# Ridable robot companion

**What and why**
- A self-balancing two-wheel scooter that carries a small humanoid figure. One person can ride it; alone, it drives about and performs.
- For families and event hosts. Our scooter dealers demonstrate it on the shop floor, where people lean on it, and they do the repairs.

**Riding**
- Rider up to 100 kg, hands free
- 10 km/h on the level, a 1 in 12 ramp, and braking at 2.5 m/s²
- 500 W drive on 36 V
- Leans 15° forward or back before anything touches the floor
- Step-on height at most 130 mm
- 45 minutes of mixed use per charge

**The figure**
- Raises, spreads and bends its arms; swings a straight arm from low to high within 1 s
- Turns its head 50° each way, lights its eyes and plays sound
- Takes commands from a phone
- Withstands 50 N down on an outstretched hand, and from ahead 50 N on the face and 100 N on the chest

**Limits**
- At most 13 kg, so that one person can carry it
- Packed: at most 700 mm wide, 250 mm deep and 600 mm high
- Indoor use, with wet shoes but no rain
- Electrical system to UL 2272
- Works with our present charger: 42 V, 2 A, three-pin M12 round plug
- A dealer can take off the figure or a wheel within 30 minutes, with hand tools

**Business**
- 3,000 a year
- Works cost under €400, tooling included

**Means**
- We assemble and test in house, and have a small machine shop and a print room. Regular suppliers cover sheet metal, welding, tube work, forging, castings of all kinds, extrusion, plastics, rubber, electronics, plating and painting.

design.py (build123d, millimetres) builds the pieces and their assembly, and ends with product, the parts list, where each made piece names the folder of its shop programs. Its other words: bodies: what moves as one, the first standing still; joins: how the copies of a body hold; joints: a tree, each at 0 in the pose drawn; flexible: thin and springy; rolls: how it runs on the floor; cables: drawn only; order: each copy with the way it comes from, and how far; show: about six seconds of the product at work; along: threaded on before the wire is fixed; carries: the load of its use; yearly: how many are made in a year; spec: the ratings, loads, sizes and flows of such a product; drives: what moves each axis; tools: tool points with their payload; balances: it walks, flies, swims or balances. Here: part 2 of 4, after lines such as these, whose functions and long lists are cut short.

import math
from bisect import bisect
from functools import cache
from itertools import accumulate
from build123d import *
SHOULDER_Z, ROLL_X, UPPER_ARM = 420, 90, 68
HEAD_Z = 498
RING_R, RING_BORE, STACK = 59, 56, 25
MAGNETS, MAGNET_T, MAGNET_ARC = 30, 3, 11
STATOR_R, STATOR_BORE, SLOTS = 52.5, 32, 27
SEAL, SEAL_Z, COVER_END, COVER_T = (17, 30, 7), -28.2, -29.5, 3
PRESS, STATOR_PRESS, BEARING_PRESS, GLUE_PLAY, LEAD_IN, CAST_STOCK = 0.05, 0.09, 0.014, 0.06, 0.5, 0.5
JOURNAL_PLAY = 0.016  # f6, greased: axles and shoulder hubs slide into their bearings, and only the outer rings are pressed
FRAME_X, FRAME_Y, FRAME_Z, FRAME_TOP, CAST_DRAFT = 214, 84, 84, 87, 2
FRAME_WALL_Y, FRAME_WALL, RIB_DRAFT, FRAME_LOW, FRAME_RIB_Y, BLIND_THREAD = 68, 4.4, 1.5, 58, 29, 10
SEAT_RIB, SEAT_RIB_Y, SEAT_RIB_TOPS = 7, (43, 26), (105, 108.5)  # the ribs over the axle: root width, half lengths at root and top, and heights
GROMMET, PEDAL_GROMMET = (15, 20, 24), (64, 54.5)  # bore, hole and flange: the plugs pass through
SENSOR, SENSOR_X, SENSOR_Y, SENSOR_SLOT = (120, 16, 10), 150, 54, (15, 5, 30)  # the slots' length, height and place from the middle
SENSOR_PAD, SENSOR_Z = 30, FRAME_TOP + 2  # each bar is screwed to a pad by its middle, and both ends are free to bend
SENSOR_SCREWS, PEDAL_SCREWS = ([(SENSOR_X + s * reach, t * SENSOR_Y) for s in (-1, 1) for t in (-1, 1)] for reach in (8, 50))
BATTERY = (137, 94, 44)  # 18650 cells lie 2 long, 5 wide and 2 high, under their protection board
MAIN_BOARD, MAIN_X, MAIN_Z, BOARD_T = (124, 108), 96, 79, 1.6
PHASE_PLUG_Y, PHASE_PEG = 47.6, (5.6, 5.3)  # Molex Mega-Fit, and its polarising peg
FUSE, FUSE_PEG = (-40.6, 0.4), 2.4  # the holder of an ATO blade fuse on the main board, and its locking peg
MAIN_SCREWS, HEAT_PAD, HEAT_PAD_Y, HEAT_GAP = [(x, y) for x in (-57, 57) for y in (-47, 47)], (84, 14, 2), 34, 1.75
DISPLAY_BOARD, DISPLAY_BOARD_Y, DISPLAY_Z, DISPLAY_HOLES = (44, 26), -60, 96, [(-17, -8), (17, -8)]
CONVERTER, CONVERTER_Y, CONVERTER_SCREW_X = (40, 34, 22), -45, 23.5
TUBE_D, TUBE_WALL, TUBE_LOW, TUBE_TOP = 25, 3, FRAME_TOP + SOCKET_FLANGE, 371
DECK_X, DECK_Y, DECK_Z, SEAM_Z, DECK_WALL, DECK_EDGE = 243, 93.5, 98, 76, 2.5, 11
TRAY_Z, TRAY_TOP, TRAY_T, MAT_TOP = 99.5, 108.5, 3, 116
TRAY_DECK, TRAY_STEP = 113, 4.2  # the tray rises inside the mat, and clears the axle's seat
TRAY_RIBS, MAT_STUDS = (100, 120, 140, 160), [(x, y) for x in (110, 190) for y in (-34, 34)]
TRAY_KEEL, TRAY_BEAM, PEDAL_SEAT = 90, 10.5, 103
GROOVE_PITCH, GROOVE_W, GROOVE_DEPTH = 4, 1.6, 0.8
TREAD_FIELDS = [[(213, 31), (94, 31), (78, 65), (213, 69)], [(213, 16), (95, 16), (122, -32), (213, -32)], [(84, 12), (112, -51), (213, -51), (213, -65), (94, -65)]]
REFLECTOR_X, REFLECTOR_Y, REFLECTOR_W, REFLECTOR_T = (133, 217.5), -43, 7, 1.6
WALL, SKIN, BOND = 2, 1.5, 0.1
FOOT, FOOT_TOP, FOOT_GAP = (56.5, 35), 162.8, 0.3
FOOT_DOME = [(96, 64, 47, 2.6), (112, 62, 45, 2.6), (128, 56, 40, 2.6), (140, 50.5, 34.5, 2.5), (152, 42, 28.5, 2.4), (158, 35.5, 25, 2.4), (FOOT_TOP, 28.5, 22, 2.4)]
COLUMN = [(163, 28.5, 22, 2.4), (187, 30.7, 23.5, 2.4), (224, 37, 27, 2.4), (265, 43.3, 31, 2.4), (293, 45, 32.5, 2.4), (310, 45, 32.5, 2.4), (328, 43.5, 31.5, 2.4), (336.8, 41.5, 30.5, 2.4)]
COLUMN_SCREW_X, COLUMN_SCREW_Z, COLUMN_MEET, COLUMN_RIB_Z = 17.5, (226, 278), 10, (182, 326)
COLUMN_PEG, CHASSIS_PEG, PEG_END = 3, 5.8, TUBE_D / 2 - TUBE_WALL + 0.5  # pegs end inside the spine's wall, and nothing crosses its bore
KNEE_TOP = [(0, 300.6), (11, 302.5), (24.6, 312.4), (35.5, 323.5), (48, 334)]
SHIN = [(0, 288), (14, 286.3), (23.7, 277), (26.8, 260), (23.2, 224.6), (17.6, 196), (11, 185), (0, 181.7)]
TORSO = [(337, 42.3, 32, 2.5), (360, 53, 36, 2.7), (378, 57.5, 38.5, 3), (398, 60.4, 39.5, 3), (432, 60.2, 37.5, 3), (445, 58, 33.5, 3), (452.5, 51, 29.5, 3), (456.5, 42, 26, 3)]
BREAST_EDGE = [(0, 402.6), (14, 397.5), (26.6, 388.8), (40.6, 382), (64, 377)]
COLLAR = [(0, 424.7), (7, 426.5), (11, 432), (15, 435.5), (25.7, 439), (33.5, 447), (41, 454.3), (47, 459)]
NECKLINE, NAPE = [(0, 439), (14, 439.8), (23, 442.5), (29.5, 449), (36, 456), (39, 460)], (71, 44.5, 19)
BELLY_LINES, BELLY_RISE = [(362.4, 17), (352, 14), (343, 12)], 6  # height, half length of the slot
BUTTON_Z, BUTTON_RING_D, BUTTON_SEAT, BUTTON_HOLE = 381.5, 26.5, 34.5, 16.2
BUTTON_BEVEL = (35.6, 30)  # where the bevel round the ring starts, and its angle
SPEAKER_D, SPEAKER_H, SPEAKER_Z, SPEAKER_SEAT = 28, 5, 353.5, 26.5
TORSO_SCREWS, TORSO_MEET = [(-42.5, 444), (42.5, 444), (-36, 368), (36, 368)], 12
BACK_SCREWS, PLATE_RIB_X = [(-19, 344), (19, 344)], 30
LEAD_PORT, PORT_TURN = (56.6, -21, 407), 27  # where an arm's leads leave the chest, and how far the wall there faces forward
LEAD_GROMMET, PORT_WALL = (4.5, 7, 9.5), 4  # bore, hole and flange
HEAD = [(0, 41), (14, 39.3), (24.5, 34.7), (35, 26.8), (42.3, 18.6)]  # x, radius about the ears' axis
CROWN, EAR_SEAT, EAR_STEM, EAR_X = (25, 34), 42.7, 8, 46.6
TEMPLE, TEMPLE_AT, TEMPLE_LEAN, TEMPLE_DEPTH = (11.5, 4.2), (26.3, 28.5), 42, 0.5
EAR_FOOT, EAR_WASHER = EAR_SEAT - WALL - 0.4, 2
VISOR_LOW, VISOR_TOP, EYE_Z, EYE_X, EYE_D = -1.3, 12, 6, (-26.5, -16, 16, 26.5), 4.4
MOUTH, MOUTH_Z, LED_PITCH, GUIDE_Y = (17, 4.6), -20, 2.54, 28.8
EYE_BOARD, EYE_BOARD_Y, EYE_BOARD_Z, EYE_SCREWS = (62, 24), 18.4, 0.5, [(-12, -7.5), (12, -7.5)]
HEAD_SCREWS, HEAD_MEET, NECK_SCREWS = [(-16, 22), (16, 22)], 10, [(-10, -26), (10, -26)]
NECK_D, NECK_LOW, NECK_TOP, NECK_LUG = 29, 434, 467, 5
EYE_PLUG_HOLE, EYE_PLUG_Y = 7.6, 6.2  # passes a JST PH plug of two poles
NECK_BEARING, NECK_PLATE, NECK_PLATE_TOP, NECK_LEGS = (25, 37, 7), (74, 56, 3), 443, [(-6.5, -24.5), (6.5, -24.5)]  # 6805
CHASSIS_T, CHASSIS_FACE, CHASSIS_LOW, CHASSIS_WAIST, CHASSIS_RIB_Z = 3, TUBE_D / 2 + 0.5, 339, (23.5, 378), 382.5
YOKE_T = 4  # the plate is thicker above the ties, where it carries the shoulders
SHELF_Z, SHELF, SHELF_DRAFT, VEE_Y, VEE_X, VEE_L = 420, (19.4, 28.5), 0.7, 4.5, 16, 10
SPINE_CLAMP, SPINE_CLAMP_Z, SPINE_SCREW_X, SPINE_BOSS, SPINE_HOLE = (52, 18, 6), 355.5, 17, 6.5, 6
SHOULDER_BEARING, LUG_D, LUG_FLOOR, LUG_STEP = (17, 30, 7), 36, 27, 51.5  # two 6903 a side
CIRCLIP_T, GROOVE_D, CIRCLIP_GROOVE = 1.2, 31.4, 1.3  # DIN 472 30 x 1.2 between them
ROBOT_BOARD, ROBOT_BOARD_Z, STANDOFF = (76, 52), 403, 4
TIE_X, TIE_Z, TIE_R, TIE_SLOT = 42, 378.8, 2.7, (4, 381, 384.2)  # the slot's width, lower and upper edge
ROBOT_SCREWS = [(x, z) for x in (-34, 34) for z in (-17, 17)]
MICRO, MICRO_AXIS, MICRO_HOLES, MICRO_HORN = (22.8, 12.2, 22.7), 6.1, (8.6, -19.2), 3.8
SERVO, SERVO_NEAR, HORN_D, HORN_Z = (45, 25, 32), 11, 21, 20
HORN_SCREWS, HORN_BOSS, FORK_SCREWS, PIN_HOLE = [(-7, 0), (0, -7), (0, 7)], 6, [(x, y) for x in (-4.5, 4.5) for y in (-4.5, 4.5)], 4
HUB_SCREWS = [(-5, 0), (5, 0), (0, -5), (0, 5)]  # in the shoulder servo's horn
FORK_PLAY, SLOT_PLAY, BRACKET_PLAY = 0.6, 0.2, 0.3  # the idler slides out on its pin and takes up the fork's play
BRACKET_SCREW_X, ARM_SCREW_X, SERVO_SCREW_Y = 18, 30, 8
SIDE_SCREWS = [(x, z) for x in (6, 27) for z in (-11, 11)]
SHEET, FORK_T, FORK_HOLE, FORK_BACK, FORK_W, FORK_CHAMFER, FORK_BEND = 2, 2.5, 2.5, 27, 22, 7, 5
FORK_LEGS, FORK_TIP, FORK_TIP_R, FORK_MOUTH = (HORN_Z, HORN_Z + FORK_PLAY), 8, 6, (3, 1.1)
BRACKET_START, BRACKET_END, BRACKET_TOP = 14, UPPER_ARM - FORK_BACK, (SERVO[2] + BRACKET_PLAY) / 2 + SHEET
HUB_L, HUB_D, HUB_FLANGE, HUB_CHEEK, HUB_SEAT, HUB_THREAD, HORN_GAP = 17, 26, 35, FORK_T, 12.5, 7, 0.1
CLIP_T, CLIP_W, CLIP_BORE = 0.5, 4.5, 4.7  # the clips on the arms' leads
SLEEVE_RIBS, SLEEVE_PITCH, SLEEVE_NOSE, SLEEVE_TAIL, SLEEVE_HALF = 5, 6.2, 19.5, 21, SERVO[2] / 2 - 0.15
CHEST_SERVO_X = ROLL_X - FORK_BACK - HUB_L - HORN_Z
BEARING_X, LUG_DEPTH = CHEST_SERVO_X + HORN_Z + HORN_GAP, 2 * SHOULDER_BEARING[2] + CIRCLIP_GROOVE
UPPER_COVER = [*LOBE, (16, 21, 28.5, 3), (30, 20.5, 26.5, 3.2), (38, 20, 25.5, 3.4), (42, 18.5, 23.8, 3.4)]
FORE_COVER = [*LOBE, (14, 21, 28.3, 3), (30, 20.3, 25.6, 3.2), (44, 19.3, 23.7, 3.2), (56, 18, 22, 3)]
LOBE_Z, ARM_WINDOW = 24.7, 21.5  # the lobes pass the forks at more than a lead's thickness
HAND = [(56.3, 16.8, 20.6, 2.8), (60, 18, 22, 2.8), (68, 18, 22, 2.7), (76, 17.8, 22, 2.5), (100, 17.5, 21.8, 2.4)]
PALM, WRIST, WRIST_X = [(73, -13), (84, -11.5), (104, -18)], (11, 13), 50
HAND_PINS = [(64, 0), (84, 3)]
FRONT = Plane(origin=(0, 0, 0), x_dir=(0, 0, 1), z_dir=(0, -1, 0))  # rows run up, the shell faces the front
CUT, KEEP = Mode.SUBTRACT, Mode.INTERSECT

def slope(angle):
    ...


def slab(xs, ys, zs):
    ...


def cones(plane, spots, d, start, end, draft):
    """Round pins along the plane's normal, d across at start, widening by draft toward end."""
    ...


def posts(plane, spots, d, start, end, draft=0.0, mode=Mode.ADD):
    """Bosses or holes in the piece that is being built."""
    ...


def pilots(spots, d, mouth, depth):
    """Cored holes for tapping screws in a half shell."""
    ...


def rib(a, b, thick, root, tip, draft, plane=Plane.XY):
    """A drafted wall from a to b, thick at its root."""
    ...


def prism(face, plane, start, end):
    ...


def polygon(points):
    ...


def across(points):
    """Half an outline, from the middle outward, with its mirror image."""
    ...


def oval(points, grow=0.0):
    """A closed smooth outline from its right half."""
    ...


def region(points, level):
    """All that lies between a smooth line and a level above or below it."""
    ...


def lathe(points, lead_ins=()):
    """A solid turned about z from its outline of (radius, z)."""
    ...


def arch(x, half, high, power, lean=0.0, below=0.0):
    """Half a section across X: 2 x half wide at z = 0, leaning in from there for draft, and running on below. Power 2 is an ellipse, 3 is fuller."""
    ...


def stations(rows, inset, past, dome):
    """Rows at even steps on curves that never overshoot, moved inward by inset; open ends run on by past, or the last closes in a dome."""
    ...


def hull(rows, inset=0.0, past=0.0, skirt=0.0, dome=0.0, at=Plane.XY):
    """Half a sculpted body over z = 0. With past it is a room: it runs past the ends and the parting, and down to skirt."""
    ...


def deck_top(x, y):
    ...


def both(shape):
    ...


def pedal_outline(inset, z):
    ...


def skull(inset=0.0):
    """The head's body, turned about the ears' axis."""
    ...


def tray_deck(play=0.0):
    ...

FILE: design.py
@cache
def make_left_tray():
    """It stands on the four ends of its sensor bars and touches nothing else. Ribs."""
    under, foot, (near, _), (far, _) = TRAY_DECK - TRAY_T, SENSOR_Z + SENSOR[2], PEDAL_SCREWS[0], PEDAL_SCREWS[-1]
    inner, outer, clear = SENSOR_Y - TRAY_BEAM, SENSOR_Y + TRAY_BEAM, SEAT_RIB_TOPS[0] + 1.5
    down = lambda a, b, low, thick=2.4: rib(a, b, thick, under + 0.5, low, 0.7)
    with BuildPart() as room:
        extrude(pedal_outline(2.5, TRAY_Z - 1), TRAY_TOP - TRAY_T - TRAY_Z + 1, dir=(0, 0, 1), taper=2)
        extrude(pedal_outline(TRAY_STEP + 1.9, TRAY_TOP - TRAY_T), TRAY_DECK - TRAY_TOP, dir=(0, 0, 1), taper=2)
        add([down((50, y), (far + 0.5, y), clear, 1.9) for y in (-22, 0, 22)], mode=CUT)
        add([down((x, -80), (x, 80), clear, 1.9) for x in (*TRAY_RIBS, 180, far)], mode=CUT)
    with BuildPart() as tray:
        extrude(pedal_outline(0, TRAY_Z), TRAY_TOP - TRAY_Z, dir=(0, 0, 1), taper=2)
        fillet(tray.edges().group_by(Axis.Z)[-1], 1)
        add(tray_deck())
        add(room.part, mode=CUT)
        add([down((x, -inner), (x, inner), TRAY_KEEL + 0.5) for x in TRAY_RIBS])
        add([down((near - 4, s * y), (far + 4, s * y), TRAY_KEEL) for s in (-1, 1) for y in (inner, outer)])  # a beam on each side of a bar
        add([down((x, y - TRAY_BEAM), (x, y + TRAY_BEAM), foot + 0.5, 2.8) for x, y in PEDAL_SCREWS])
        posts(Plane.XY, PEDAL_SCREWS, 13, foot, under + 0.5, 1)
        posts(Plane.XY, PEDAL_SCREWS, 8.6, PEDAL_SEAT, TRAY_DECK + 1, 1, CUT)  # screw wells, under the mat
        posts(Plane.XY, PEDAL_SCREWS, 4.8, foot, PEDAL_SEAT + 1, 1, CUT)
        posts(Plane.XY, MAT_STUDS, 5, under - 1, TRAY_DECK + 1, mode=CUT)
    return tray.part


def make_right_tray():
    with BuildPart() as tray:
        add(make_left_tray().mirror(Plane.YZ))
    return tray.part


@cache
def make_left_mat():
    under, (near, far) = TRAY_DECK - TRAY_T, REFLECTOR_X
    with BuildPart() as mat:
        extrude(pedal_outline(2.2, TRAY_TOP), MAT_TOP - TRAY_TOP, dir=(0, 0, 1), taper=5)
        fillet(mat.edges().group_by(Axis.Z)[-1], 2)
        add(tray_deck(0.1), mode=CUT)
        with BuildSketch(Plane.XY.offset(MAT_TOP)):
            for field in TREAD_FIELDS:
                add(polygon(field))
            with Locations((150, 1.5)), GridLocations(1, GROOVE_PITCH, 1, 37):
                Rectangle(160, GROOVE_PITCH - GROOVE_W, mode=CUT)
        extrude(amount=GROOVE_DEPTH, both=True, mode=CUT)
        with BuildSketch(Plane.XY.offset(MAT_TOP)):
            with Locations((far, REFLECTOR_Y)):
                SlotOverall(2 * (far - near) + 0.2, REFLECTOR_W + 0.2)
        extrude(amount=-REFLECTOR_T - 0.1, mode=CUT)
        add([Pos(x, y) * lathe([(0, TRAY_DECK), (2.5, TRAY_DECK), (2.5, under), (3.2, under), (2, under - 3), (0, under - 3)]) for x, y in MAT_STUDS])  # pull-through studs
    return mat.part


def make_right_mat():
    with BuildPart() as mat:
        add(make_left_mat().mirror(Plane.YZ))
    return mat.part


def make_reflector():
    length = REFLECTOR_X[1] - REFLECTOR_X[0]
    with BuildPart() as strip:
        with BuildSketch():
            SlotOverall(length, REFLECTOR_W)
            with Locations((length / 4, 0)):
                Rectangle(length / 2, REFLECTOR_W)
        extrude(amount=REFLECTOR_T, taper=2)
    return strip.part


# Foot, column and chest. Half shells are drawn facing the front; those at the back are turned round.


@cache
def foot_dome(inset=0.0, past=0.0):
    up = Plane(origin=(0, 0, 0), x_dir=(0, 0, 1), z_dir=(0, 1, 0))
    return Solid.make_loft([up * Wire([arch(z, half, way * deep, power) for way in (1, -1)]) for z, half, deep, power in stations(FOOT_DOME, inset, past, 0)])


def foot_skirt(inset=0.0):
    with BuildPart() as skirt:
        with BuildSketch(Plane.XY.offset(DECK_Z - 1 - inset)):
            RectangleRounded(2 * (FOOT[0] - inset), 2 * (FOOT[1] - inset), 17 - inset)
        extrude(amount=FOOT_TOP - DECK_Z + 1 if inset else 80, taper=1.5)
    return skirt.part


def foot_arch(gap=FOOT_GAP):
    return prism(region(across([(x, deck_top(x, 0) + gap * math.hypot(1, deck_top(x + 1, 0) - deck_top(x, 0))) for x in range(0, 67, 6)]), 80), Plane.XZ, -60, 60)


def make_foot_cover():
    with BuildPart() as cover:
        add(foot_dome() & foot_skirt())
        add(foot_dome(WALL, 1) & foot_skirt(WALL), mode=CUT)
        add(foot_arch(), mode=CUT)
        posts(Plane.XY, [(0, 0)], TUBE_D + 4.4, FOOT_TOP - 12, FOOT_TOP - 1, 1)  # sleeve on the spine
        posts(Plane.XY, [(0, 0)], TUBE_D + 0.3, FOOT_TOP + 1, FOOT_TOP - 13, 0.5, CUT)
        with BuildSketch(Plane.XZ.offset(FOOT[1])):  # small panel above the display
            with Locations((0, deck_top(0, 0) + 3.2)):
                RectangleRounded(12, 3, 0.8)
        extrude(amount=-1.3, mode=CUT)
    return cover.part


@cache
def column(inset=0.0, past=0.0, skirt=0.0):
    return hull(COLUMN, inset, past, skirt, at=FRONT)


COLUMN_SCREWS = [(s * COLUMN_SCREW_X, z) for z in COLUMN_SCREW_Z for s in (-1, 1)]


def column_shell(saddle):
    face = SKIN + BOND
    with BuildPart() as room:  # ribs on the spine
        add(column(face + WALL, 1))
        add([rib((-60, z), (60, z), 2.2, 40, 2, 0.6, Plane.XZ) for z in COLUMN_RIB_Z], mode=CUT)
        add([rib((-COLUMN_SCREW_X, z), (COLUMN_SCREW_X, z), 2.2, 40, saddle, 0.6, Plane.XZ) for z in COLUMN_SCREW_Z], mode=CUT)
    with BuildPart() as shell:
        add(column(face))
        add(room.part, mode=CUT)
        for heights, play in ((COLUMN_RIB_Z, 0.3), (COLUMN_SCREW_Z, 0)):  # the screws draw the middle ribs onto the spine like saddles
            for z in heights:
                posts(Plane.XY, [(0, 0)], TUBE_D + play, z - 6, z + 6, mode=CUT)
    return shell.part


def make_column_front():
    with BuildPart() as bosses:  # and the pegs that set the shell on the spine
        posts(Plane.XZ, COLUMN_SCREWS, 5.4, COLUMN_MEET, 40, 0.8)
        posts(Plane.XZ, [(0, z) for z in COLUMN_SCREW_Z], COLUMN_PEG, PEG_END, 40, 0.5)
        add(column(SKIN + BOND + 1, 1), mode=KEEP)
    with BuildPart() as shell:
        add(column_shell(COLUMN_MEET + 0.5))
        add(bosses.part)
        pilots(COLUMN_SCREWS[:2], 2.3, COLUMN_MEET, 11)
        pilots(COLUMN_SCREWS[2:], 2.3, COLUMN_MEET, 16)
    return shell.part


def make_column_back():
    """Its screw wells lie in the knee cover's opening.."""
    with BuildPart() as wells:
        posts(Plane.XZ, COLUMN_SCREWS, 8.6, -COLUMN_MEET, 40, 0.7)
        add(column(SKIN + BOND + 1, 1, 20), mode=KEEP)
    with BuildPart() as shell:
        add(column_shell(6))
        add(wells.part)
        posts(Plane.XZ, COLUMN_SCREWS, 6, WALL - COLUMN_MEET, 40, 0.7, CUT)
        posts(Plane.XZ, COLUMN_SCREWS, 3.2, -COLUMN_MEET - 1, 0, mode=CUT)
    return shell.part


def make_knee_cover():
    with BuildPart() as cover:
        add(column())
        add(column(SKIN, 1), mode=CUT)
        add(prism(region(across(KNEE_TOP), 350), Plane.XZ, -5, 50), mode=CUT)
        add(prism(oval(SHIN), Plane.XZ, 5, 50), mode=CUT)
    return cover.part


@cache
def torso(inset=0.0, past=0.0, skirt=0.0):
    return hull(TORSO, inset, past, skirt, at=FRONT)


PORT = Plane(LEAD_PORT, x_dir=(0, 0, 1), z_dir=Vector(1, 0, 0).rotate(Axis.Z, -PORT_TURN))


def shoulder_holes(grow=0.0, lead=True):
    """For the shoulder's bearing lug and, at the front, the grommet on the arm's leads."""
    holes = [Solid.make_cylinder(LUG_D / 2 + 0.4 + grow, 16, Plane((50, 0, SHOULDER_Z), x_dir=(0, 1, 0), z_dir=(1, 0, 0)))]
    if lead:
        r, run = LEAD_GROMMET[1] / 2 + grow, -22
        corners = [(r, 0), (r + 1.3, run), (-r - 1.3, run), (-r, 0)]
        notch = Face(Wire([Edge.make_three_point_arc(corners[-1], (0, r), corners[0]), *(Edge.make_line(p, q) for p, q in zip(corners, corners[1:]))]))
        holes.append(prism(notch, PORT, -PORT_WALL - 6, 3))
    return [shape for hole in holes for shape in both(hole)]


def nape(grow=0.0):
    with BuildSketch() as opening:
        RectangleRounded(NAPE[0] + 2 * grow, NAPE[1] + 2 * grow, NAPE[2] + grow)
    return prism(opening.sketch.face(), Plane.XY, NECK_PLATE_TOP + 3, 470)


def plate_ribs():
    """Two slotted ribs in each half of the chest hold the neck plate's corners.."""
    half, middle, edge = NECK_PLATE[2] / 2, NECK_PLATE_TOP - NECK_PLATE[2] / 2, NECK_PLATE[1] / 2 - 1
    slot = prism(polygon([(-17, middle - half - 0.7), (-edge, middle - half - 0.2), (-edge, middle + half + 0.2), (-17, middle + half + 0.7)]), Plane.YZ, 0, 40)
    return both(rib((PLATE_RIB_X, middle - 7.5), (PLATE_RIB_X, middle + 6.2), 2.2, 34, 18, 0.7, Plane.XZ) - slot)


def make_torso_front():
    face = SKIN + BOND
    with BuildPart() as room:  # screw bosses, the button's seat and the speaker's seats
        add(torso(face + WALL, 1))
        posts(Plane.XZ, TORSO_SCREWS, 5.4, TORSO_MEET, 45, 0.8, CUT)
        add(plate_ribs(), mode=CUT)
        posts(Plane.XZ, [(0, BUTTON_Z)], BUTTON_RING_D + 3.6, BUTTON_SEAT - WALL, 45, 1, CUT)
        add([rib((s * 10, SPEAKER_Z + z), (s * 16, SPEAKER_Z + z), 2, 40, SPEAKER_SEAT, 1, Plane.XZ) for s in (-1, 1) for z in (-5.5, 4)], mode=CUT)
    with BuildPart() as shell:
        add(torso(face))
        add(room.part, mode=CUT)
        add(prism(region(across(NECKLINE), 470), Plane.XZ, -5, 50), mode=CUT)
        add(shoulder_holes(), mode=CUT)
        posts(Plane.XZ, [(0, BUTTON_Z)], BUTTON_RING_D + 0.3, BUTTON_SEAT, 45, 1, CUT)
        posts(Plane.XZ, [(0, BUTTON_Z)], BUTTON_RING_D + 0.2, BUTTON_BEVEL[0], 39, BUTTON_BEVEL[1], CUT)
        posts(Plane.XZ, [(0, BUTTON_Z)], BUTTON_HOLE, 25, 45, mode=CUT)
        pilots(TORSO_SCREWS[:2], 2.3, TORSO_MEET, 10)
        pilots(TORSO_SCREWS[2:], 2.3, TORSO_MEET, 14)
        for z, half in BELLY_LINES:
            line = lambda lift: Edge.make_three_point_arc((-60, z + BELLY_RISE + lift), (0, z + lift), (60, z + BELLY_RISE + lift))
            band = lambda w: prism(Face(Wire([line(w), Edge.make_line(line(w) @ 1, line(-w) @ 1), line(-w), Edge.make_line(line(-w) @ 0, line(w) @ 0)])), Plane.XZ, 14, 50)
            add(band(0.45) - torso(face + 0.6, 1), mode=CUT)  # seam lines
            add(band(0.7) & slab((-half, half), (-50, -14), (z - 5, z + 5)), mode=CUT)  # sound slots
    return shell.part


def make_torso_back():
    """The back is."""
    face, chassis = SKIN + BOND, CHASSIS_FACE + CHASSIS_T
    with BuildPart() as wells:
        posts(Plane.XZ, TORSO_SCREWS, 8.6, -TORSO_MEET, 45, 0.7)
        posts(Plane.XZ, BACK_SCREWS, 9.4, chassis, 45, 1)
        add(plate_ribs())
        add(torso(face + 1, 1, 20), mode=KEEP)
    with BuildPart() as shell:
        add(torso(face))
        add(torso(face + WALL, 1), mode=CUT)
        add(wells.part)
        add([nape(), *shoulder_holes(lead=False)], mode=CUT)
        posts(Plane.XZ, TORSO_SCREWS, 6, WALL - TORSO_MEET, 45, 0.7, CUT)
        posts(Plane.XZ, BACK_SCREWS, 6.2, chassis + WALL, 45, 1, CUT)
        posts(Plane.XZ, TORSO_SCREWS, 3.2, -TORSO_MEET - 1, 0, mode=CUT)
        posts(Plane.XZ, BACK_SCREWS, 3.4, chassis - 1, 20, mode=CUT)
    return shell.part


def chest_plate(neckline, lead):
    with BuildPart() as plate:
        add(torso())
        add(torso(SKIN, 1), mode=CUT)
        add(prism(region(across(BREAST_EDGE), 330), Plane.XZ, -5, 50), mode=CUT)
        add([neckline, *shoulder_holes(lead=lead)], mode=CUT)
    return plate.part


def make_breast_plate():
    with BuildPart() as plate:
        add(chest_plate(prism(region(across(COLLAR), 470), Plane.XZ, -5, 50), True))
    return plate.part


def back_collar():
    return prism(region(across([(0, 449), (20, 449.3), (33, 451), *COLLAR[-2:]]), 470), Plane.XZ, -5, 50)


def make_back_plate():
    with BuildPart() as plate:
        add(chest_plate(back_collar(), False))
        posts(Plane.XZ, TORSO_SCREWS[:2], 7.4, 10, 45, 1, CUT)
    return plate.part


def make_button_ring():
    r = BUTTON_RING_D / 2
    with BuildPart() as ring:
        add(lathe([(BUTTON_HOLE / 2, 0), (r, 0), (r - 0.05, 2.8), (r - 1, 3.2), (r - 1.6, 2.6), (9.4, 1.8), (BUTTON_HOLE / 2, 1.8)]))
    return ring.part


# Head: about its own centre


def ear_drum(grow, half):
    return Solid.make_cylinder(HEAD[-1][1] + grow, 2 * half, Plane((-half, 0, 0), x_dir=(0, 1, 0), z_dir=(1, 0, 0)))


def visor_patch(grow=0.0, draft=1.0):
    """The band from ear to ear, which flares where it meets them."""
    def outline(y):
        more = grow + (y - 35) * slope(draft)
        top, low = VISOR_TOP + more, VISOR_LOW - more
        half = [(36, top), (39 - more, top + 0.7), (40.3 - more, top + 2.5), (46, top + 2.5), (46, low - 9), (40.8 - more, low - 9), (40.1 - more, low - 4), (39 - more, low - 1.2), (36, low)]
        return Wire.make_polygon([(x, -y, z) for x, z in half + [(-x, z) for x, z in half[::-1]]])
    return Solid.make_loft([outline(10 - grow), outline(50)], True) - ear_drum(0.4 - grow, 50)


def mouth_patch(grow=0.0):
    with BuildSketch() as ring:
        with Locations((0, MOUTH_Z)):
            SlotOverall(MOUTH[0] + 2 * grow, MOUTH[1] + 2 * grow)
            SlotOverall(MOUTH[0] - 2.4 - 2 * grow, MOUTH[1] - 2.4 - 2 * grow, mode=CUT)
    return prism(ring.sketch.face(), Plane.XZ, 20, 50)


def head_holes(grow=0.0):
    neck = Solid.make_cylinder(NECK_D / 2 + 0.3 + grow, 20, Plane((0, 0, -52), x_dir=(0, 1, 0), z_dir=(0, 0, 1)))
    return [neck, *both(Solid.make_cylinder(EAR_STEM / 2 + 0.15 + grow, 12, Plane((38, 0, 0), x_dir=(0, 1, 0), z_dir=(1, 0, 0))))]

def head_half(room):
    with BuildPart() as half:
        add(skull())
        add(skull(-1) & prism(Face(Wire([Edge.make_ellipse(CROWN[1], CROWN[0])])).rotate(Axis.Z, 90), Plane.XY, 10, 50))  # the raised crown
        add(room, mode=CUT)
        add(slab((-60, 60), (0, 60), (-60, 60)), mode=CUT)
        add(head_holes(), mode=CUT)
    return half.part


def make_face_shell():
    with BuildPart() as room:  # the visor's ledge and the bosses
        add(skull(WALL))
        add(visor_patch(2, -1) - skull(WALL + 1.2), mode=CUT)
        posts(Plane.XZ, HEAD_SCREWS, 5.2, HEAD_MEET, 45, 0.8, CUT)
        posts(Plane.XZ, NECK_SCREWS, 5.2, NECK_LUG / 2, 45, 0.8, CUT)
        posts(Plane.XZ, EYE_SCREWS, 4.4, EYE_BOARD_Y + BOARD_T, 45, 0.8, CUT)
    with BuildPart() as face:
        add(head_half(room.part))
        add(visor_patch() - skull(SKIN + BOND), mode=CUT)
        with BuildSketch() as dimple:  # an oval dimple on each temple
            with Locations(TEMPLE_AT):
                Ellipse(TEMPLE[0] / 2, TEMPLE[1] / 2, rotation=-TEMPLE_LEAN)
        add(both(prism(dimple.sketch.face(), Plane.XZ, 5, 40) - skull(TEMPLE_DEPTH)), mode=CUT)
        add(prism(polygon([(x, EYE_Z + z) for x, z in ((-31, -4), (31, -4), (31, 4), (-31, 4))]), Plane.XZ, 20, 50), mode=CUT)  # window for the lamps
        add(mouth_patch(BOND) - skull(0.7), mode=CUT)
        posts(Plane.XZ, [(0, MOUTH_Z)], 1.1, 25, 45, mode=CUT)
        pilots(HEAD_SCREWS, 2.3, HEAD_MEET, 15)
        pilots(NECK_SCREWS, 2.3, NECK_LUG / 2, 22)
        pilots(EYE_SCREWS, 1.75, EYE_BOARD_Y + BOARD_T, 12)
    return face.part


def make_head_back():
    with BuildPart() as wells:
        posts(Plane.XZ, HEAD_SCREWS, 8.6, -HEAD_MEET, 45, 0.7)
        posts(Plane.XZ, NECK_SCREWS, 8.6, NECK_LUG / 2, 45, 0.7)
        add(skull(1), mode=KEEP)
    with BuildPart() as back:
        add(head_half(skull(WALL)))
        add(wells.part)
        for spots, seat in ((HEAD_SCREWS, -HEAD_MEET), (NECK_SCREWS, NECK_LUG / 2)):
            posts(Plane.XZ, spots, 6, seat + WALL, 45, 0.7, CUT)
            posts(Plane.XZ, spots, 3.2, seat - 1, seat + 4, mode=CUT)
    return back.part


def make_visor():
    with BuildPart() as visor:
        add(skull(-0.1) & visor_patch(-BOND))
        add(ear_drum(1.8, EAR_SEAT - 0.2) & visor_patch(-BOND))
        add(skull(SKIN), mode=CUT)
        posts(Plane.XZ, [(x, EYE_Z) for x in EYE_X], EYE_D + 0.2, 25, 45, mode=CUT)
    return visor.part


def make_eye_lens():
    """Four light guides on a bar lead the lamps' light through the visor. The bar is."""
    with BuildPart() as lens:
        posts(Plane.XZ, [(x, EYE_Z) for x in EYE_X], EYE_D, GUIDE_Y, 45, -0.5)
        add(rib((EYE_X[0], EYE_Z), (EYE_X[-1], EYE_Z), 2.6, GUIDE_Y, GUIDE_Y + 1.4, 1, Plane.XZ))
        add(skull(-0.4), mode=KEEP)
    return lens.part


def make_mouth():
    with BuildPart() as mouth:
        add(skull(-0.5) & mouth_patch())
        add(skull(0.7 - BOND), mode=CUT)
    return mouth.part


def make_ear_ring():
    """Along z, from the head's middle."""
    r, bore = HEAD[-1][1], EAR_STEM / 2 + 0.1
    with BuildPart() as ring:
        add(lathe([(bore, EAR_SEAT), (r, EAR_SEAT), (r - 0.04, EAR_X - 2.2), (r - 1.4, EAR_X - 0.9), (r - 3.4, EAR_X - 0.9), (r - 3.6, EAR_X - 2.3), (bore, EAR_X - 2.3)]))
    return ring.part


def make_ear_cap():
    r, foot = HEAD[-1][1] - 3.8, EAR_FOOT
    with BuildPart() as cap:
        with BuildSketch(Plane.XZ):
            with BuildLine():
                Polyline((0, EAR_X), (0, EAR_X - 1.2), (0.9, EAR_X - 1.2), (0.9, foot), (EAR_STEM / 2 - 0.1, foot), (EAR_STEM / 2, EAR_X - 2.3), (r, EAR_X - 2.3), (r - 0.03, EAR_X - 1))
                TangentArc((0, EAR_X), (r - 0.03, EAR_X - 1), tangent=(1, 0))
            make_face()
        revolve(axis=Axis.Z)
    return cap.part


# Arm shells: each is the upper half; the lower one is the same piece turned over


def arm_window(grow=0.0):
    x, z = ARM_WINDOW + grow, LOBE_Z + grow
    with BuildSketch() as window:
        with BuildLine():
            FilletPolyline((x + 0.4, -2), (x - 1.2, z), (-30, z), radius=9)
            Polyline((-30, z), (-30, -2), (x + 0.4, -2))
        make_face()
    return prism(window.sketch.face(), Plane.XZ, -30, 30)


def arm_cover(rows, wrist):
    spots, seat = [(ARM_SCREW_X, s * SERVO_SCREW_Y) for s in (-1, 1)], BRACKET_TOP
    with BuildPart() as room:
        add(hull(rows, WALL, 1))
        posts(Plane.XY, spots, 7, seat, 40, 1, CUT)
        if wrist:
            add(rib((rows[-1][0] - 1.4, -30), (rows[-1][0] - 1.4, 30), 1.8, 26, -2, 0.5), mode=CUT)  # holds the hand
    with BuildPart() as cover:
        add(hull(rows))
        add(room.part, mode=CUT)
        add(arm_window(), mode=CUT)
        posts(Plane.XY, spots, 4.4, seat + 1.5, 40, 1, CUT)  # screw wells
        posts(Plane.XY, spots, 2.4, seat - 1, seat + 3, mode=CUT)
        if wrist:
            add(cuff(0.1, WRIST_X, rows[-1][0] + 1), mode=CUT)
    return cover.part


def cuff(grow, start, end):
    y, z = WRIST[0] + grow, WRIST[1] + grow
    return prism(polygon([(-y, -1), (y, -1), (y - 0.5, z - 3), (y - 3.5, z), (3.5 - y, z), (0.5 - y, z - 3)]), Plane.YZ, start, end)


def make_upper_arm_cover():
    with BuildPart() as cover:
        add(arm_cover(UPPER_COVER, False))
    return cover.part


def make_forearm_cover():
    with BuildPart() as cover:
        add(arm_cover(FORE_COVER, True))
    return cover.part


def mitten(inset=0.0, past=0.0):
    """Half the hand with its wrist, and the hollow of the fingers that lies behind the thumb."""
    start, flange = HAND[0][0], FORE_COVER[-1][0] - 2.4
    wedge = lambda a, b: prism(polygon([(a - 0.03, -2), (b + 0.03, -2), (b - 0.45, 30), (a + 0.45, 30)]), Plane.XZ, -30, 30)

    def plan(z):
        thumb, hollow, tip = (Vector(x - inset - z * slope(3), y + inset + z * slope(4), z) for x, y in PALM)
        corners = [tip, Vector(tip.X, -40, z), Vector(thumb.X, -40, z), thumb]
        return Wire([Edge.make_three_point_arc(thumb, hollow, tip), *(Edge.make_line(p, q) for p, q in zip(corners, corners[1:]))])
    with BuildPart() as body:
        add(hull(HAND, inset, past, dome=20))
        add(Solid.make_loft([plan(-3), plan(30)], True), mode=CUT)
        add(wedge(start + inset + 0.1, 110), mode=KEEP)
        add(cuff(-inset, WRIST_X - past, start + 4))
        if not inset:
            add(cuff(2, WRIST_X, flange) & wedge(WRIST_X, flange - 0.05))  # flange behind the forearm's end wall
            add(wedge(WRIST_X + 0.05, 110), mode=KEEP)
            add(slab((40, 110), (-30, 30), (-5, 0)), mode=CUT)
    return body.part


def hand_half(boss):
    with BuildPart() as room:
        add(mitten(WALL, 1))
        posts(Plane.XY, HAND_PINS, boss, 0, 30, 0.6, CUT)
    with BuildPart() as half:
        add(mitten())
        add(room.part, mode=CUT)
    return half.part


def make_hand_half_a():
    """Its two pins set it on the other half for bonding."""
    with BuildPart() as half:
        add(hand_half(2.8))
        posts(Plane.XY, HAND_PINS, 2, 0.5, -3, -1)
    return half.part


def make_hand_half_b():
    with BuildPart() as half:
        add(hand_half(4.4))
        posts(Plane.XY, HAND_PINS, 2.3, -0.5, 7, -0.6, CUT)
        mirror(about=Plane.XZ, mode=Mode.REPLACE)
    return half.part


# Brackets, chassis and neck


def bent_strip(path, thick, width, inside):
    """A strip of that width along y, from the corners (x, z) of its middle line and its inside radius."""
    with BuildLine() as middle:
        FilletPolyline(*path, radius=inside + thick / 2)
    start = middle.wire().position_at(0), middle.wire().tangent_at(0)
    section = Plane(start[0], x_dir=(0, 0, 1), z_dir=start[1]) * Face.make_rect(width, thick)
    return Solid.sweep(section, middle.wire()).rotate(Axis.X, 90)


def make_joint_fork():
    """Steel, to bear twice the 10 N m of a hand that leans on the mitten. The slots in its legs lead the bosses of horn and idler in, and stop them on the axis."""
    back, slot, (flare, wider) = FORK_T / 2 - FORK_BACK, HORN_BOSS + SLOT_PLAY, FORK_MOUTH
    upper, lower = ([(back, leg - FORK_CHAMFER), (back + FORK_CHAMFER, leg), (FORK_TIP + 2, leg)] for leg in (inside + FORK_T / 2 for inside in FORK_LEGS))
    with BuildPart() as fork:
        add(bent_strip([(x, -z) for x, z in lower[::-1]] + upper, FORK_T, FORK_W, FORK_BEND))
        with BuildSketch():
            Rectangle(FORK_W, 2 * FORK_W, align=(Align.MIN, Align.CENTER))
            RectangleRounded(2 * FORK_TIP, FORK_W, FORK_TIP_R, mode=CUT)
            with Locations((FORK_TIP, 0)):
                SlotCenterToCenter(2 * FORK_TIP, slot)
            Polygon((FORK_TIP - flare, slot / 2), (FORK_TIP - flare, -slot / 2), (FORK_TIP, -slot / 2 - wider), (FORK_TIP, slot / 2 + wider), align=None)
        extrude(amount=30, both=True, mode=CUT)
        posts(Plane.XY, HORN_SCREWS, FORK_HOLE, -30, 30, mode=CUT)
        posts(Plane.YZ, FORK_SCREWS, FORK_HOLE, -30, -20, mode=CUT)
        posts(Plane.YZ, [(0, 0)], PIN_HOLE, -30, -20, mode=CUT)  # a pin centres it on hub or bracket while it is screwed on
    return fork.part


def make_servo_bracket():
    """Lies on the servo's far end and carries the next fork.."""
    back, leg = BRACKET_END - SHEET / 2, BRACKET_TOP - SHEET / 2
    with BuildPart() as bracket:
        add(bent_strip([(BRACKET_START, -leg), (back, -leg), (back, leg), (BRACKET_START, leg)], SHEET, SERVO[1], SHEET))
        posts(Plane.XY, [(x, s * SERVO_SCREW_Y) for x in (BRACKET_SCREW_X, ARM_SCREW_X) for s in (-1, 1)], 2.4, -30, 30, mode=CUT)
        posts(Plane.YZ, FORK_SCREWS, 2, 30, 50, mode=CUT)
        posts(Plane.YZ, [(0, 0)], PIN_HOLE, 30, 50, mode=CUT)
    return bracket.part


def sleeve_body(grow=0.0):
    """The sleeve without its ribs; it narrows toward the ribbed end and toward the top, for draft."""
    near, far, half, high = -SERVO_NEAR - 2.2 - grow, SERVO[0] - SERVO_NEAR + 2.2 + grow, SERVO[1] / 2 + 1.9 + grow, SLEEVE_HALF
    plan = lambda z, less: Wire.make_polygon([(x, s * (y - less), z) for s in (1, -1) for x, y in [(near + less, half - 2), (near + less + 1.5, half - 0.2), (far - less, half + 0.3)][::s]])
    return Solid.make_loft([plan(-high, 0), plan(high, 0.4)], True)


def make_servo_sleeve():
    """Its ribs keep fingers out of the fork."""
    half, high = SERVO[1] / 2 + 4.6, SERVO[2] / 2
    plan = lambda z, less: Wire.make_polygon([(x, s * y, z) for s in (1, -1) for x, y in [(less - SLEEVE_NOSE, 7 - less / 2), (less / 2 - 12, half - less - 0.4), (SLEEVE_TAIL, half - less)][::s]])
    with BuildPart() as sleeve:
        add(sleeve_body())
        for k in range(SLEEVE_RIBS):
            z = (k - (SLEEVE_RIBS - 1) / 2) * SLEEVE_PITCH
            ribs = Solid.make_loft([plan(z - 1.7, 3.6), plan(z - 0.4, 0), plan(z + 0.4, 0), plan(z + 1.7, 3.6)], True)
            add(ribs)
        with BuildSketch(Plane.XY.offset(high)):
            with Locations((SERVO[0] / 2 - SERVO_NEAR, 0)):
                RectangleRounded(SERVO[0] + 0.25, SERVO[1] + 0.25, 1)
        extrude(amount=-2 * high, taper=-0.5, mode=CUT)
    return sleeve.part


def hub_outline():
    """Radius and z, from the horn outward: journal, shoulder for the inner ring, the flange that keeps the leads off the lug's face, and the cheeks."""
    journal, step, end = (SHOULDER_BEARING[0] - JOURNAL_PLAY) / 2, SHOULDER_BEARING[0] / 2 + 1.5, HORN_GAP + LUG_DEPTH
    return [(journal - LEAD_IN, 0), (journal, LEAD_IN), (journal, end), (step, end), (step, end + 0.4), (HUB_FLANGE / 2, end + 0.4), (HUB_FLANGE / 2, HUB_L),
            (HUB_D / 2, HUB_L), (HUB_D / 2, HUB_L + HUB_CHEEK)]


def make_shoulder_hub():
    """Runs in two ball bearings, so that the servo only turns it. Two cheeks hold the fork's edges.
    The horn is wider than the journal and caps it: a pull on the arm goes through it into the inner bearing, the circlip and the lug, and not into the servo."""
    with BuildPart() as hub:
        add(lathe([(PIN_HOLE / 2, 0), *hub_outline(), (PIN_HOLE / 2, HUB_L + HUB_CHEEK)]))
        with BuildSketch(Plane.XY.offset(HUB_L)):
            Rectangle(HUB_D + 2, FORK_W + SLOT_PLAY)
        extrude(amount=HUB_CHEEK, mode=CUT)
        posts(Plane.XY, HUB_SCREWS, 2.2, -1, HUB_L, mode=CUT)
        posts(Plane.XY, HUB_SCREWS, 4.2, HUB_SEAT, HUB_L + 1, mode=CUT)
        posts(Plane.XY, FORK_SCREWS, 2, HUB_L - HUB_THREAD, HUB_L + 1, mode=CUT)
        posts(Plane.XY, FORK_SCREWS, 1.6, HUB_L - HUB_THREAD - 2, HUB_L, mode=CUT)
    return hub.part


CHASSIS_BACK, YOKE_BACK, LUG_END, LUG_BORE = CHASSIS_FACE + CHASSIS_T, CHASSIS_FACE + YOKE_T, BEARING_X + LUG_DEPTH, SHOULDER_BEARING[1] - BEARING_PRESS
SERVO_PADS = [(s * (CHEST_SERVO_X + z), SHOULDER_Z - x) for s in (-1, 1) for x, z in SIDE_SCREWS[2:]]  # only the servo's far end is held, so it follows the bearings
SPINE_SCREWS, BOARD_POSTS = [(s * SPINE_SCREW_X, SPINE_CLAMP_Z) for s in (-1, 1)], [(x, ROBOT_BOARD_Z + z) for x, z in ROBOT_SCREWS]
SHOULDER_AXIS, GROOVE_X = Pos(Z=SHOULDER_Z) * Plane.YZ.location, BEARING_X + SHOULDER_BEARING[2]


def ramp(*sections):
    """A drafted block that runs along y, from rectangles (y, xs, zs)."""
    return Solid.make_loft([Wire.make_polygon([(x0, y, z0), (x1, y, z0), (x1, y, z1), (x0, y, z1)]) for y, (x0, x1), (z0, z1) in sections], True)


def lug_bore(stock=0.0):
    r, floor, lean = LUG_BORE / 2 - stock, BEARING_X + stock, slope(1) * LUG_DEPTH * bool(stock)
    mouth = [(r, LUG_END)] if stock else [(r, LUG_END - LEAD_IN), (r + LEAD_IN, LUG_END)]
    return SHOULDER_AXIS * lathe([(0, floor), (r - lean, floor), *mouth, (mouth[-1][0], LUG_END + 1), (0, LUG_END + 1)])


def servo_window():
    with BuildPart() as window:
        with BuildSketch(Plane.XY.offset(SHELF_Z - CHASSIS_T - 1)):
            with Locations((0, MICRO_AXIS - MICRO[0] / 2)):
                Rectangle(MICRO[1] + 0.3, MICRO[0] + 0.3)
        extrude(amount=CHASSIS_T + 2, taper=-1.5)
    return window.part


def chassis_casting(stock=0.0):
    """A ribbed plate with two vees and a peg for the spine, a bearing lug for each shoulder and a shelf for the neck's servo."""
    r, root, (waist, low), servo_end = LUG_D / 2, CHASSIS_FACE + 0.5, CHASSIS_WAIST, CHEST_SERVO_X + SERVO[2] / 2
    flare, vee = (CHASSIS_BACK - 0.5) * slope(1.5), TUBE_D / 2 * math.sqrt(2)
    outline = [(waist, CHASSIS_LOW), (waist, low - 5), (waist + 5, low), (TIE_X + 5, low), (LUG_STEP, SHOULDER_Z - r - 3), (LUG_STEP, SHOULDER_Z + r + 1), (CHEST_SERVO_X - 2, SHOULDER_Z + r + 1), (SHELF[0] / 2 + 3, SHELF_Z)]
    forward = lambda a, b, tip: rib(a, b, 2.8, -root, -tip, RIB_DRAFT, Plane.XZ)
    rib_end, rib_tip = TIE_X - 4, VEE_Y - 1
    run_out = prism(polygon([(-rib_end, root), (-VEE_X, rib_tip), (VEE_X, rib_tip), (rib_end, root)]), Plane.XY, low, SHOULDER_Z)  # the cross rib's ends slope into the plate
    shelf = lambda y: (y, [s * (SHELF[0] / 2 - (root - y) * slope(SHELF_DRAFT)) for s in (-1, 1)], (SHELF_Z - CHASSIS_T - (y - NECK_LEGS[0][1]) * slope(SHELF_DRAFT), SHELF_Z))

    def horseshoe(radius, y, wider):
        """Half round on the side away from y, and running on to y."""
        ends = [(0, SHOULDER_Z + s * radius) for s in (-1, 1)]
        corners = [ends[1], (y, ends[1][1] + wider), (y, ends[0][1] - wider), ends[0]]
        return Face(Wire([Edge.make_three_point_arc(ends[0], (-math.copysign(radius, y), SHOULDER_Z), ends[1]), *(Edge.make_line(p, q) for p, q in zip(corners, corners[1:]))]))
    with BuildPart() as half:
        add(prism(horseshoe(r, CHASSIS_BACK - 0.5, flare), Plane.YZ, servo_end, LUG_STEP))
        add(prism(polygon([(servo_end + 0.4, 20), (servo_end + 1, -20), (70, -20), (70, 20)]), Plane.XY, 400, 440), mode=KEEP)
        add(SHOULDER_AXIS * lathe([(0, servo_end + 1.5), (r - 0.1, servo_end + 1.5), (r - 0.1, LUG_STEP), (r - 0.3, LUG_END), (0, LUG_END)]))
        add(prism(horseshoe(LUG_FLOOR / 2, -20, 0.4), Plane.YZ, servo_end, BEARING_X + 2) & prism(polygon([(40, 20), (BEARING_X + 0.4, 20), (BEARING_X + 1, -20), (40, -20)]), Plane.XY, 400, 440), mode=CUT)  # the horn slides in from the front
        add(forward((CHEST_SERVO_X, SHOULDER_Z + r - 1.8), (servo_end + 2, SHOULDER_Z + r - 1.8), VEE_Y + 1))
        for z in (CHASSIS_LOW + 0.5, TUBE_TOP - VEE_L):
            add(ramp((root, (vee - root, VEE_X), (z, z + VEE_L)), (VEE_Y, (vee - VEE_Y, VEE_X - 0.4), (z + 0.4, z + VEE_L - 0.4))))
        add(forward((VEE_X - 1.7, TUBE_TOP - 2), (VEE_X - 1.7, CHASSIS_RIB_Z), VEE_Y + 0.5))
        add(ramp((root, (6.7, 9.5), (SHELF_Z - 12, SHELF_Z - 1)), (-MICRO[0] + MICRO_AXIS, (7.1, 9.1), (SHELF_Z - CHASSIS_T - 0.5, SHELF_Z - 1))))  # gusset under the shelf
    with BuildPart() as chassis:
        add(prism(polygon(outline + [(-x, z) for x, z in outline[::-1]]), Plane.XZ, -CHASSIS_FACE, -YOKE_BACK))
        add(slab((-LUG_STEP, LUG_STEP), (CHASSIS_BACK, YOKE_BACK), (CHASSIS_LOW, TIE_SLOT[1])), mode=CUT)
        add([*both(half.part), ramp(shelf(root), shelf(-SHELF[1])), forward((-rib_end, CHASSIS_RIB_Z), (rib_end, CHASSIS_RIB_Z), rib_tip) & run_out])
        posts(Plane.XZ, SERVO_PADS, 6, -SERVO[1] / 2, -root, 10)
        posts(Plane.XZ, BACK_SCREWS, 7, 3 - CHASSIS_FACE, -root, CAST_DRAFT)
        posts(Plane.XZ, SPINE_SCREWS, 9.4, -CHASSIS_BACK - SPINE_BOSS, -root, CAST_DRAFT)
        add(rib(*SPINE_SCREWS, 4.4, -root, 0.5 - CHASSIS_BACK - SPINE_BOSS, CAST_DRAFT, Plane.XZ))
        posts(Plane.XZ, [(0, SPINE_CLAMP_Z)], CHASSIS_PEG, -PEG_END, -root, CAST_DRAFT)
        posts(Plane.XZ, BOARD_POSTS, 5, -CHASSIS_BACK - STANDOFF, -root, CAST_DRAFT)
        add([*both(lug_bore(stock)), servo_window()], mode=CUT)
        add(both(slab((TIE_X - TIE_SLOT[0] / 2, TIE_X + TIE_SLOT[0] / 2), (10, 20), TIE_SLOT[1:])), mode=CUT)  # for the ties on the arms' leads
    return chassis.part


def make_chest_chassis():
    with BuildPart() as chassis:
        add(chassis_casting())
        add(both(cones(SHOULDER_AXIS * Plane.XY, [(0, 0)], GROOVE_D, GROOVE_X, GROOVE_X + CIRCLIP_GROOVE, 0)[0]), mode=CUT)
        for spots, d in ((SERVO_PADS, 2.4), (SPINE_SCREWS, 5), (BACK_SCREWS, 3), (BOARD_POSTS, 2)):
            posts(Plane.XZ, spots, d, -9, -24, mode=CUT)
        posts(Plane.XY, [(0, y) for y in MICRO_HOLES], 2, SHELF_Z - 5, SHELF_Z + 1, mode=CUT)
        posts(Plane.XY, NECK_LEGS, 3.2, SHELF_Z - 5, SHELF_Z + 1, mode=CUT)
    return chassis.part


def neck_plate_moulding(stock=0.0):
    """Holds the neck's bearing."""
    r, floor, under = NECK_BEARING[1] / 2, NECK_PLATE_TOP - NECK_BEARING[2], NECK_PLATE_TOP - NECK_PLATE[2]
    with BuildPart() as plate:
        with BuildSketch(Plane.XY.offset(NECK_PLATE_TOP)):
            RectangleRounded(*NECK_PLATE[:2], 14)
        extrude(amount=-NECK_PLATE[2], taper=1.5)
        posts(Plane.XY, [(0, 0)], 2 * r + 4, floor - 1.6, under + 0.5, 1)
        posts(Plane.XY, NECK_LEGS, 5.4, SHELF_Z, under + 0.5, 0.7)
        add(lathe([(0, floor - 3), (r - 2, floor - 3), (r - 2, floor), (r + GLUE_PLAY / 2 - stock, floor), (r + GLUE_PLAY / 2 - stock / 2, NECK_PLATE_TOP - LEAD_IN), (r + LEAD_IN, NECK_PLATE_TOP), (0, NECK_PLATE_TOP)]), mode=CUT)
        posts(Plane.XY, NECK_LEGS, 2.25, SHELF_Z + 10, SHELF_Z, 0.6, CUT)
        posts(Plane.XY, NECK_LEGS, 3, SHELF_Z + 9, NECK_PLATE_TOP, 0.7, CUT)
    return plate.part


def make_neck_plate():
    with BuildPart() as plate:
        add(neck_plate_moulding())
    return plate.part


def neck_moulding(stock=0.0):
    """Stock lies on the journal."""
    r, journal, top, lug = NECK_D / 2, (NECK_BEARING[0] - GLUE_PLAY) / 2, NECK_PLATE_TOP, HEAD_Z + NECK_SCREWS[0][1] + 3.5
    with BuildPart() as neck:
        add([rib((s * 6.2, 0), (s * (r - 0.6), 0), NECK_LUG + 0.75, NECK_LOW + 1, lug, 0.6) for s in (-1, 1)])  # lugs for the head's screws
        add(lathe([(journal - 1, NECK_LOW), (r, NECK_LOW), (r, top + 1), (journal - 1, top + 1)]), mode=CUT)
        outside = [(0, NECK_LOW), (journal + stock / 2, NECK_LOW), (journal + stock, top), (r, top), (r - 0.3, NECK_TOP)]
        add(lathe([*outside, (r - 2, NECK_TOP), (r - 2.3, top + 4), (journal - 2, top + 2), (journal - 2.2, NECK_LOW + WALL), (0, NECK_LOW + WALL)], [(journal, NECK_LOW)]))
        posts(Plane.XY, [(s * MICRO_HORN, 0) for s in (-1, 1)], 2.3, NECK_LOW - 1, NECK_LOW + 3, mode=CUT)
        posts(Plane.XY, [(0, EYE_PLUG_Y)], EYE_PLUG_HOLE, NECK_LOW - 1, NECK_LOW + 3, mode=CUT)  # the eye board's lead goes through before the neck is set on the horn
    return neck.part


def make_neck():
    with BuildPart() as neck:
        add(neck_moulding())
        posts(Plane.XZ, [(x, HEAD_Z + z) for x, z in NECK_SCREWS], 3.1, -3, 3, mode=CUT)
    return neck.part


# Circuit boards, bare


def board(size, holes, d):
    with BuildPart() as bare:
        with BuildSketch():
            Rectangle(*size)
            with Locations(*holes):
                Circle(d / 2, mode=CUT)
        extrude(amount=BOARD_T)
    return bare.part


EYE_HOLES = [(x, z - EYE_BOARD_Z) for x, z in EYE_SCREWS]


def make_main_board():
    with BuildPart() as main:
        add(board(MAIN_BOARD, MAIN_SCREWS, 3.2))
        posts(Plane.XY, [(-s * PHASE_PEG[0], s * (PHASE_PLUG_Y - PHASE_PEG[1])) for s in (-1, 1)], 1.8, -1, 3, mode=CUT)
        posts(Plane.XY, [FUSE], FUSE_PEG, -1, 3, mode=CUT)
    return main.part


def make_display_board():
    return board(DISPLAY_BOARD, DISPLAY_HOLES, 3.2)


def make_robot_board():
    return board(ROBOT_BOARD, ROBOT_SCREWS, 2.4)


def make_eye_board():
    with BuildPart() as eyes:
        add(board(EYE_BOARD, EYE_HOLES, 2.4))
        posts(Plane.XY, [(x + s * LED_PITCH / 2, EYE_Z - EYE_BOARD_Z) for x in EYE_X for s in (-1, 1)], 0.9, -1, 3, mode=CUT)
    return eyes.part


# Bought parts


def pan_screw(d, length, head, high):
    with BuildPart() as screw:
        add(lathe([(0, -length), (0.38 * d, -length), (d / 2, 0.12 * d - length), (d / 2, 0), (head / 2, 0), (head / 2, 0.45 * high), (0.3 * head, high), (0, high)]))
        with BuildSketch(Plane.XY.offset(high)):
            Rectangle(0.5 * head, 0.2 * d)
            Rectangle(0.2 * d, 0.5 * head)
        extrude(amount=-0.55 * high, mode=CUT)
    return screw.part


def cap_screw(d, length, head, key):
    with BuildPart() as screw:
        add(lathe([(0, -length), (d / 2 - 0.6, -length), (d / 2, 0.6 - length), (d / 2, 0), (head / 2, 0), (head / 2, 0.9 * d), (head / 2 - 0.1 * d, d), (0, d)]))
        with BuildSketch(Plane.XY.offset(d)):
            RegularPolygon(key / 2, 6, major_radius=False)
        extrude(amount=-0.55 * d, mode=CUT)
    return screw.part


def button_screw(d, length, head, high, key):
    with BuildPart() as screw:
        add(lathe([(0, -length), (d / 2 - 0.6, -length), (d / 2, 0.6 - length), (d / 2, 0), (head / 2, 0), (head / 2, 0.15 * high), (0.38 * head, 0.7 * high), (0.25 * head, high), (0, high)]))
        with BuildSketch(Plane.XY.offset(high)):
            RegularPolygon(key / 2, 6, major_radius=False)
        extrude(amount=-0.6 * high, mode=CUT)
    return screw.part


def make_set_screw():
    with BuildPart() as screw:
        add(lathe([(0, -10), (2.4, -10), (3, -9.4), (3, 0), (0, 0)]))
        with BuildSketch():
            RegularPolygon(1.5, 6, major_radius=False)
        extrude(amount=-3.9, mode=CUT)
    return screw.part


def nut(flats, bore, high):
    with BuildPart() as hexagon:
        with BuildSketch():
            RegularPolygon(flats / 2, 6, major_radius=False)
            Circle(bore / 2, mode=CUT)
        extrude(amount=high)
    return hexagon.part


def ring(bore, outside, high):
    with BuildPart() as plain:
        add(lathe([(bore / 2, 0), (outside / 2, 0), (outside / 2, high), (bore / 2, high)]))
    return plain.part


def bearing(bore, outside, high):
    """Inner and outer ring."""
    split = bore + 0.32 * (outside - bore)
    return ring(bore, split, high), ring(split + 0.2, outside, high)


def block(size):
    with BuildPart() as plain:
        Box(*size, align=(Align.CENTER, Align.CENTER, Align.MIN))
    return plain.part


def make_shaft_seal():
    r, outside, w = SEAL[0] / 2, SEAL[1] / 2, SEAL[2]
    with BuildPart() as seal:
        add(lathe([(outside - 0.4, 0), (outside, 0.7), (outside, w - 0.7), (outside - 0.4, w), (outside - 1.7, w), (outside - 1.8, 2), (r + 2, 2), (r + 2.4, 6.2), (r + 1.6, 6.6), (r, 5), (r + 1.4, 2), (r + 1.5, 0)]))
    return seal.part


def make_stator_core():
    with BuildPart() as core:
        with BuildSketch():
            Circle(STATOR_R)
            Circle(STATOR_BORE, mode=CUT)
            with PolarLocations(0, SLOTS):
                Polygon((38, -1.7), (50, -3.1), (50.6, -1), (54, -1), (54, 1), (50.6, 1), (50, 3.1), (38, 1.7), align=None, mode=CUT)
        extrude(amount=STACK / 2, both=True)
    return core.part


def make_stator_winding():
    with BuildPart() as winding:
        with BuildSketch():
            with PolarLocations(0, SLOTS):
                Polygon((38.2, -1.6), (49.8, -2.9), (49.8, 2.9), (38.2, 1.6), align=None)
        extrude(amount=STACK / 2 + 1, both=True)
        add([lathe([(37.5, s * (STACK / 2 + 0.02)), (50, s * (STACK / 2 + 0.02)), (48.5, s * (STACK / 2 + 4.5)), (39, s * (STACK / 2 + 4.5))]) for s in (-1, 1)])
    return winding.part


def make_magnet():
    outside = RING_BORE - 0.03
    with BuildPart() as magnet:
        with BuildSketch(Plane.XZ):
            with Locations((RING_BORE - MAGNET_T, 0)):
                Rectangle(outside - RING_BORE + MAGNET_T, STACK, align=(Align.MIN, Align.CENTER))
        revolve(axis=Axis.Z, revolution_arc=MAGNET_ARC)
    return magnet.part


def make_battery():
    with BuildPart() as pack:
        add(block(BATTERY))
        fillet(pack.edges().filter_by(Axis.X), 6)
    return pack.part


def make_converter():
    with BuildPart() as unit:
        add(block(CONVERTER))
        with BuildSketch():
            SlotCenterToCenter(2 * CONVERTER_SCREW_X, 8)
        extrude(amount=2)
        posts(Plane.XY, [(s * CONVERTER_SCREW_X, 0) for s in (-1, 1)], 3.4, -1, 3, mode=CUT)
    return unit.part


def make_pressure_sensor():
    """A double-ended bending bar: the gauges lie over its two slots, which strain 0.1 % at 50 kg an end."""
    length, high, reach = SENSOR_SLOT
    with BuildPart() as sensor:
        add(block(SENSOR))
        with BuildSketch(Plane.XZ):
            with Locations((-reach, SENSOR[2] / 2), (reach, SENSOR[2] / 2)):
                SlotOverall(length, high)
        extrude(amount=SENSOR[1], both=True, mode=CUT)
        for spots, d in ((SENSOR_SCREWS, 5), (PEDAL_SCREWS, 4)):
            posts(Plane.XY, [(x - SENSOR_X, 0) for x, _ in spots[::2]], d, -1, SENSOR[2] + 1, mode=CUT)
    return sensor.part


def make_cable_clip():
    """Its foot is stuck on at z = 0; the leads run along x, and press in past the lip."""
    with BuildPart() as clip:
        add(block((14, 14, 1.2)))
        add(prism(polygon([(5, 1), (5, 6.4), (4, 7.4), (-4.5, 7.4), (-4.5, 5), (-3.6, 6.3), (3.8, 6.3), (3.8, 1)]), Plane.YZ, -4, 4))
    return clip.part


def panel_part(thread, head, high, depth, bore=0.0):
    """A button's or socket's body: its head stands on z = 0 and its barrel hangs below."""
    with BuildPart() as body:
        add(lathe([(0, -depth), (thread / 2, -depth), (thread / 2, 0), (head / 2, 0), (head / 2, high - 0.6), (head / 2 - 0.8, high), (0, high)]))
        if bore:
            posts(Plane.XY, [(0, 0)], bore, high, -5, mode=CUT)
    return body.part


def gx_socket(thread, flange, front, back, bore):
    """Its flange lies under z = 0, and the plug comes from above."""
    with BuildPart() as socket:
        add(lathe([(0, -back), (thread / 2, -back), (thread / 2, -2), (flange / 2, -2), (flange / 2, 0), (thread / 2, 0), (thread / 2, front), (bore / 2, front), (bore / 2, 1), (0, 1)]))
    return socket.part


def make_column_plug():
    with BuildPart() as plug:
        add(lathe([(0, 1), (6.5, 1), (6.5, 11.6), (8, 11.6), (8, 6), (9.2, 6), (9.2, 15), (7.5, 16), (7.5, 28), (4, 34), (0, 34)]))
    return plug.part


def make_grommet():
    """For a plate from z = 0 to 3."""
    (bore, hole, flange), plate = (d / 2 for d in GROMMET), FRAME_TOP - FRAME_Z
    with BuildPart() as grommet:
        add(lathe([(bore, -2.5), (hole - 0.6, -2.5), (hole + 0.7, 0), (hole, 0), (hole, plate), (flange, plate), (flange, plate + 2), (bore, plate + 2)]))
        fillet(grommet.edges().group_by(Axis.Z)[-1], 0.8)
    return grommet.part


def make_cable_tie():
    """Drawn shut about z, with its tail cut off."""
    with BuildPart() as tie:
        add(lathe([(TIE_R, -1.25), (TIE_R + 1, -1.25), (TIE_R + 1, 1.25), (TIE_R, 1.25)]))
        with Locations((TIE_R + 2, 0, 0)):
            Box(3.6, 5, 4.7)
    return tie.part


def make_lead_grommet():
    """Slit, and tight on an arm's two flat leads. The wall's outside lies at z = 0."""
    bore, hole, flange = (d / 2 for d in LEAD_GROMMET)
    with BuildPart() as grommet:
        add(lathe([(bore, -PORT_WALL - 1.2), (flange, -PORT_WALL - 1.2), (flange, -PORT_WALL), (hole, -PORT_WALL), (hole, 0), (flange, 0), (flange, 1.2), (bore, 1.2)]))
        fillet(grommet.edges().group_by(Axis.Z)[-1], 0.5)
    return grommet.part


def lead_clip(reach, high):
    """Its tongue lies on z = 0, under a screw at the origin; the leads run along y."""
    with BuildPart() as clip:
        with BuildSketch(Plane.XZ):
            with Locations((-CLIP_W / 2, 0)):
                Rectangle(reach + CLIP_W / 2, CLIP_T, align=(Align.MIN, Align.MIN))
            with Locations((reach, high)):
                Circle(CLIP_BORE / 2 + CLIP_T)
                Circle(CLIP_BORE / 2, mode=CUT)
        extrude(amount=CLIP_W / 2, both=True)
        posts(Plane.XY, [(0, 0)], 2.2, -1, 1, mode=CUT)
    return clip.part


def make_circlip():
    """DIN 472, as it lies in its groove."""
    r, wide, lug, gap, hole = GROOVE_D / 2, 3, 4.8, 5.5, 2
    with BuildPart() as clip:
        with BuildSketch():
            Circle(r)
            with Locations((0, -0.2 * wide)):
                Circle(r - 0.8 * wide, mode=CUT)
            with Locations((0, -r)):
                Rectangle(gap + 4 * hole, 2 * lug)
                Rectangle(gap, 4 * lug, mode=CUT)
            Circle(r, mode=KEEP)
            with Locations((0, lug / 2 + 0.8 - r)), GridLocations(gap + 2 * hole, 1, 2, 1):
                Circle(hole / 2, mode=CUT)
        extrude(amount=CIRCLIP_T)
    return clip.part

def make_spine_bush():
    r = TUBE_D / 2 - TUBE_WALL + 0.15
    with BuildPart() as bush:
        add(lathe([(r - 1.3, -4), (r, -4), (r, 0), (TUBE_D / 2 - 0.3, 0), (TUBE_D / 2 - 0.3, 1.2), (r - 1.3, 1.2)], [(r, -4), (r - 1.3, 1.2)]))
    return bush.part


def make_speaker():
    r = SPEAKER_D / 2
    with BuildPart() as speaker:
        add(lathe([(0, -1.5), (r - 2, -0.5), (r - 2, 0), (r, 0), (r, -1.2), (r - 3, -2.6), (6.8, -2.6), (6.8, -SPEAKER_H), (0, -SPEAKER_H)]))
    return speaker.part
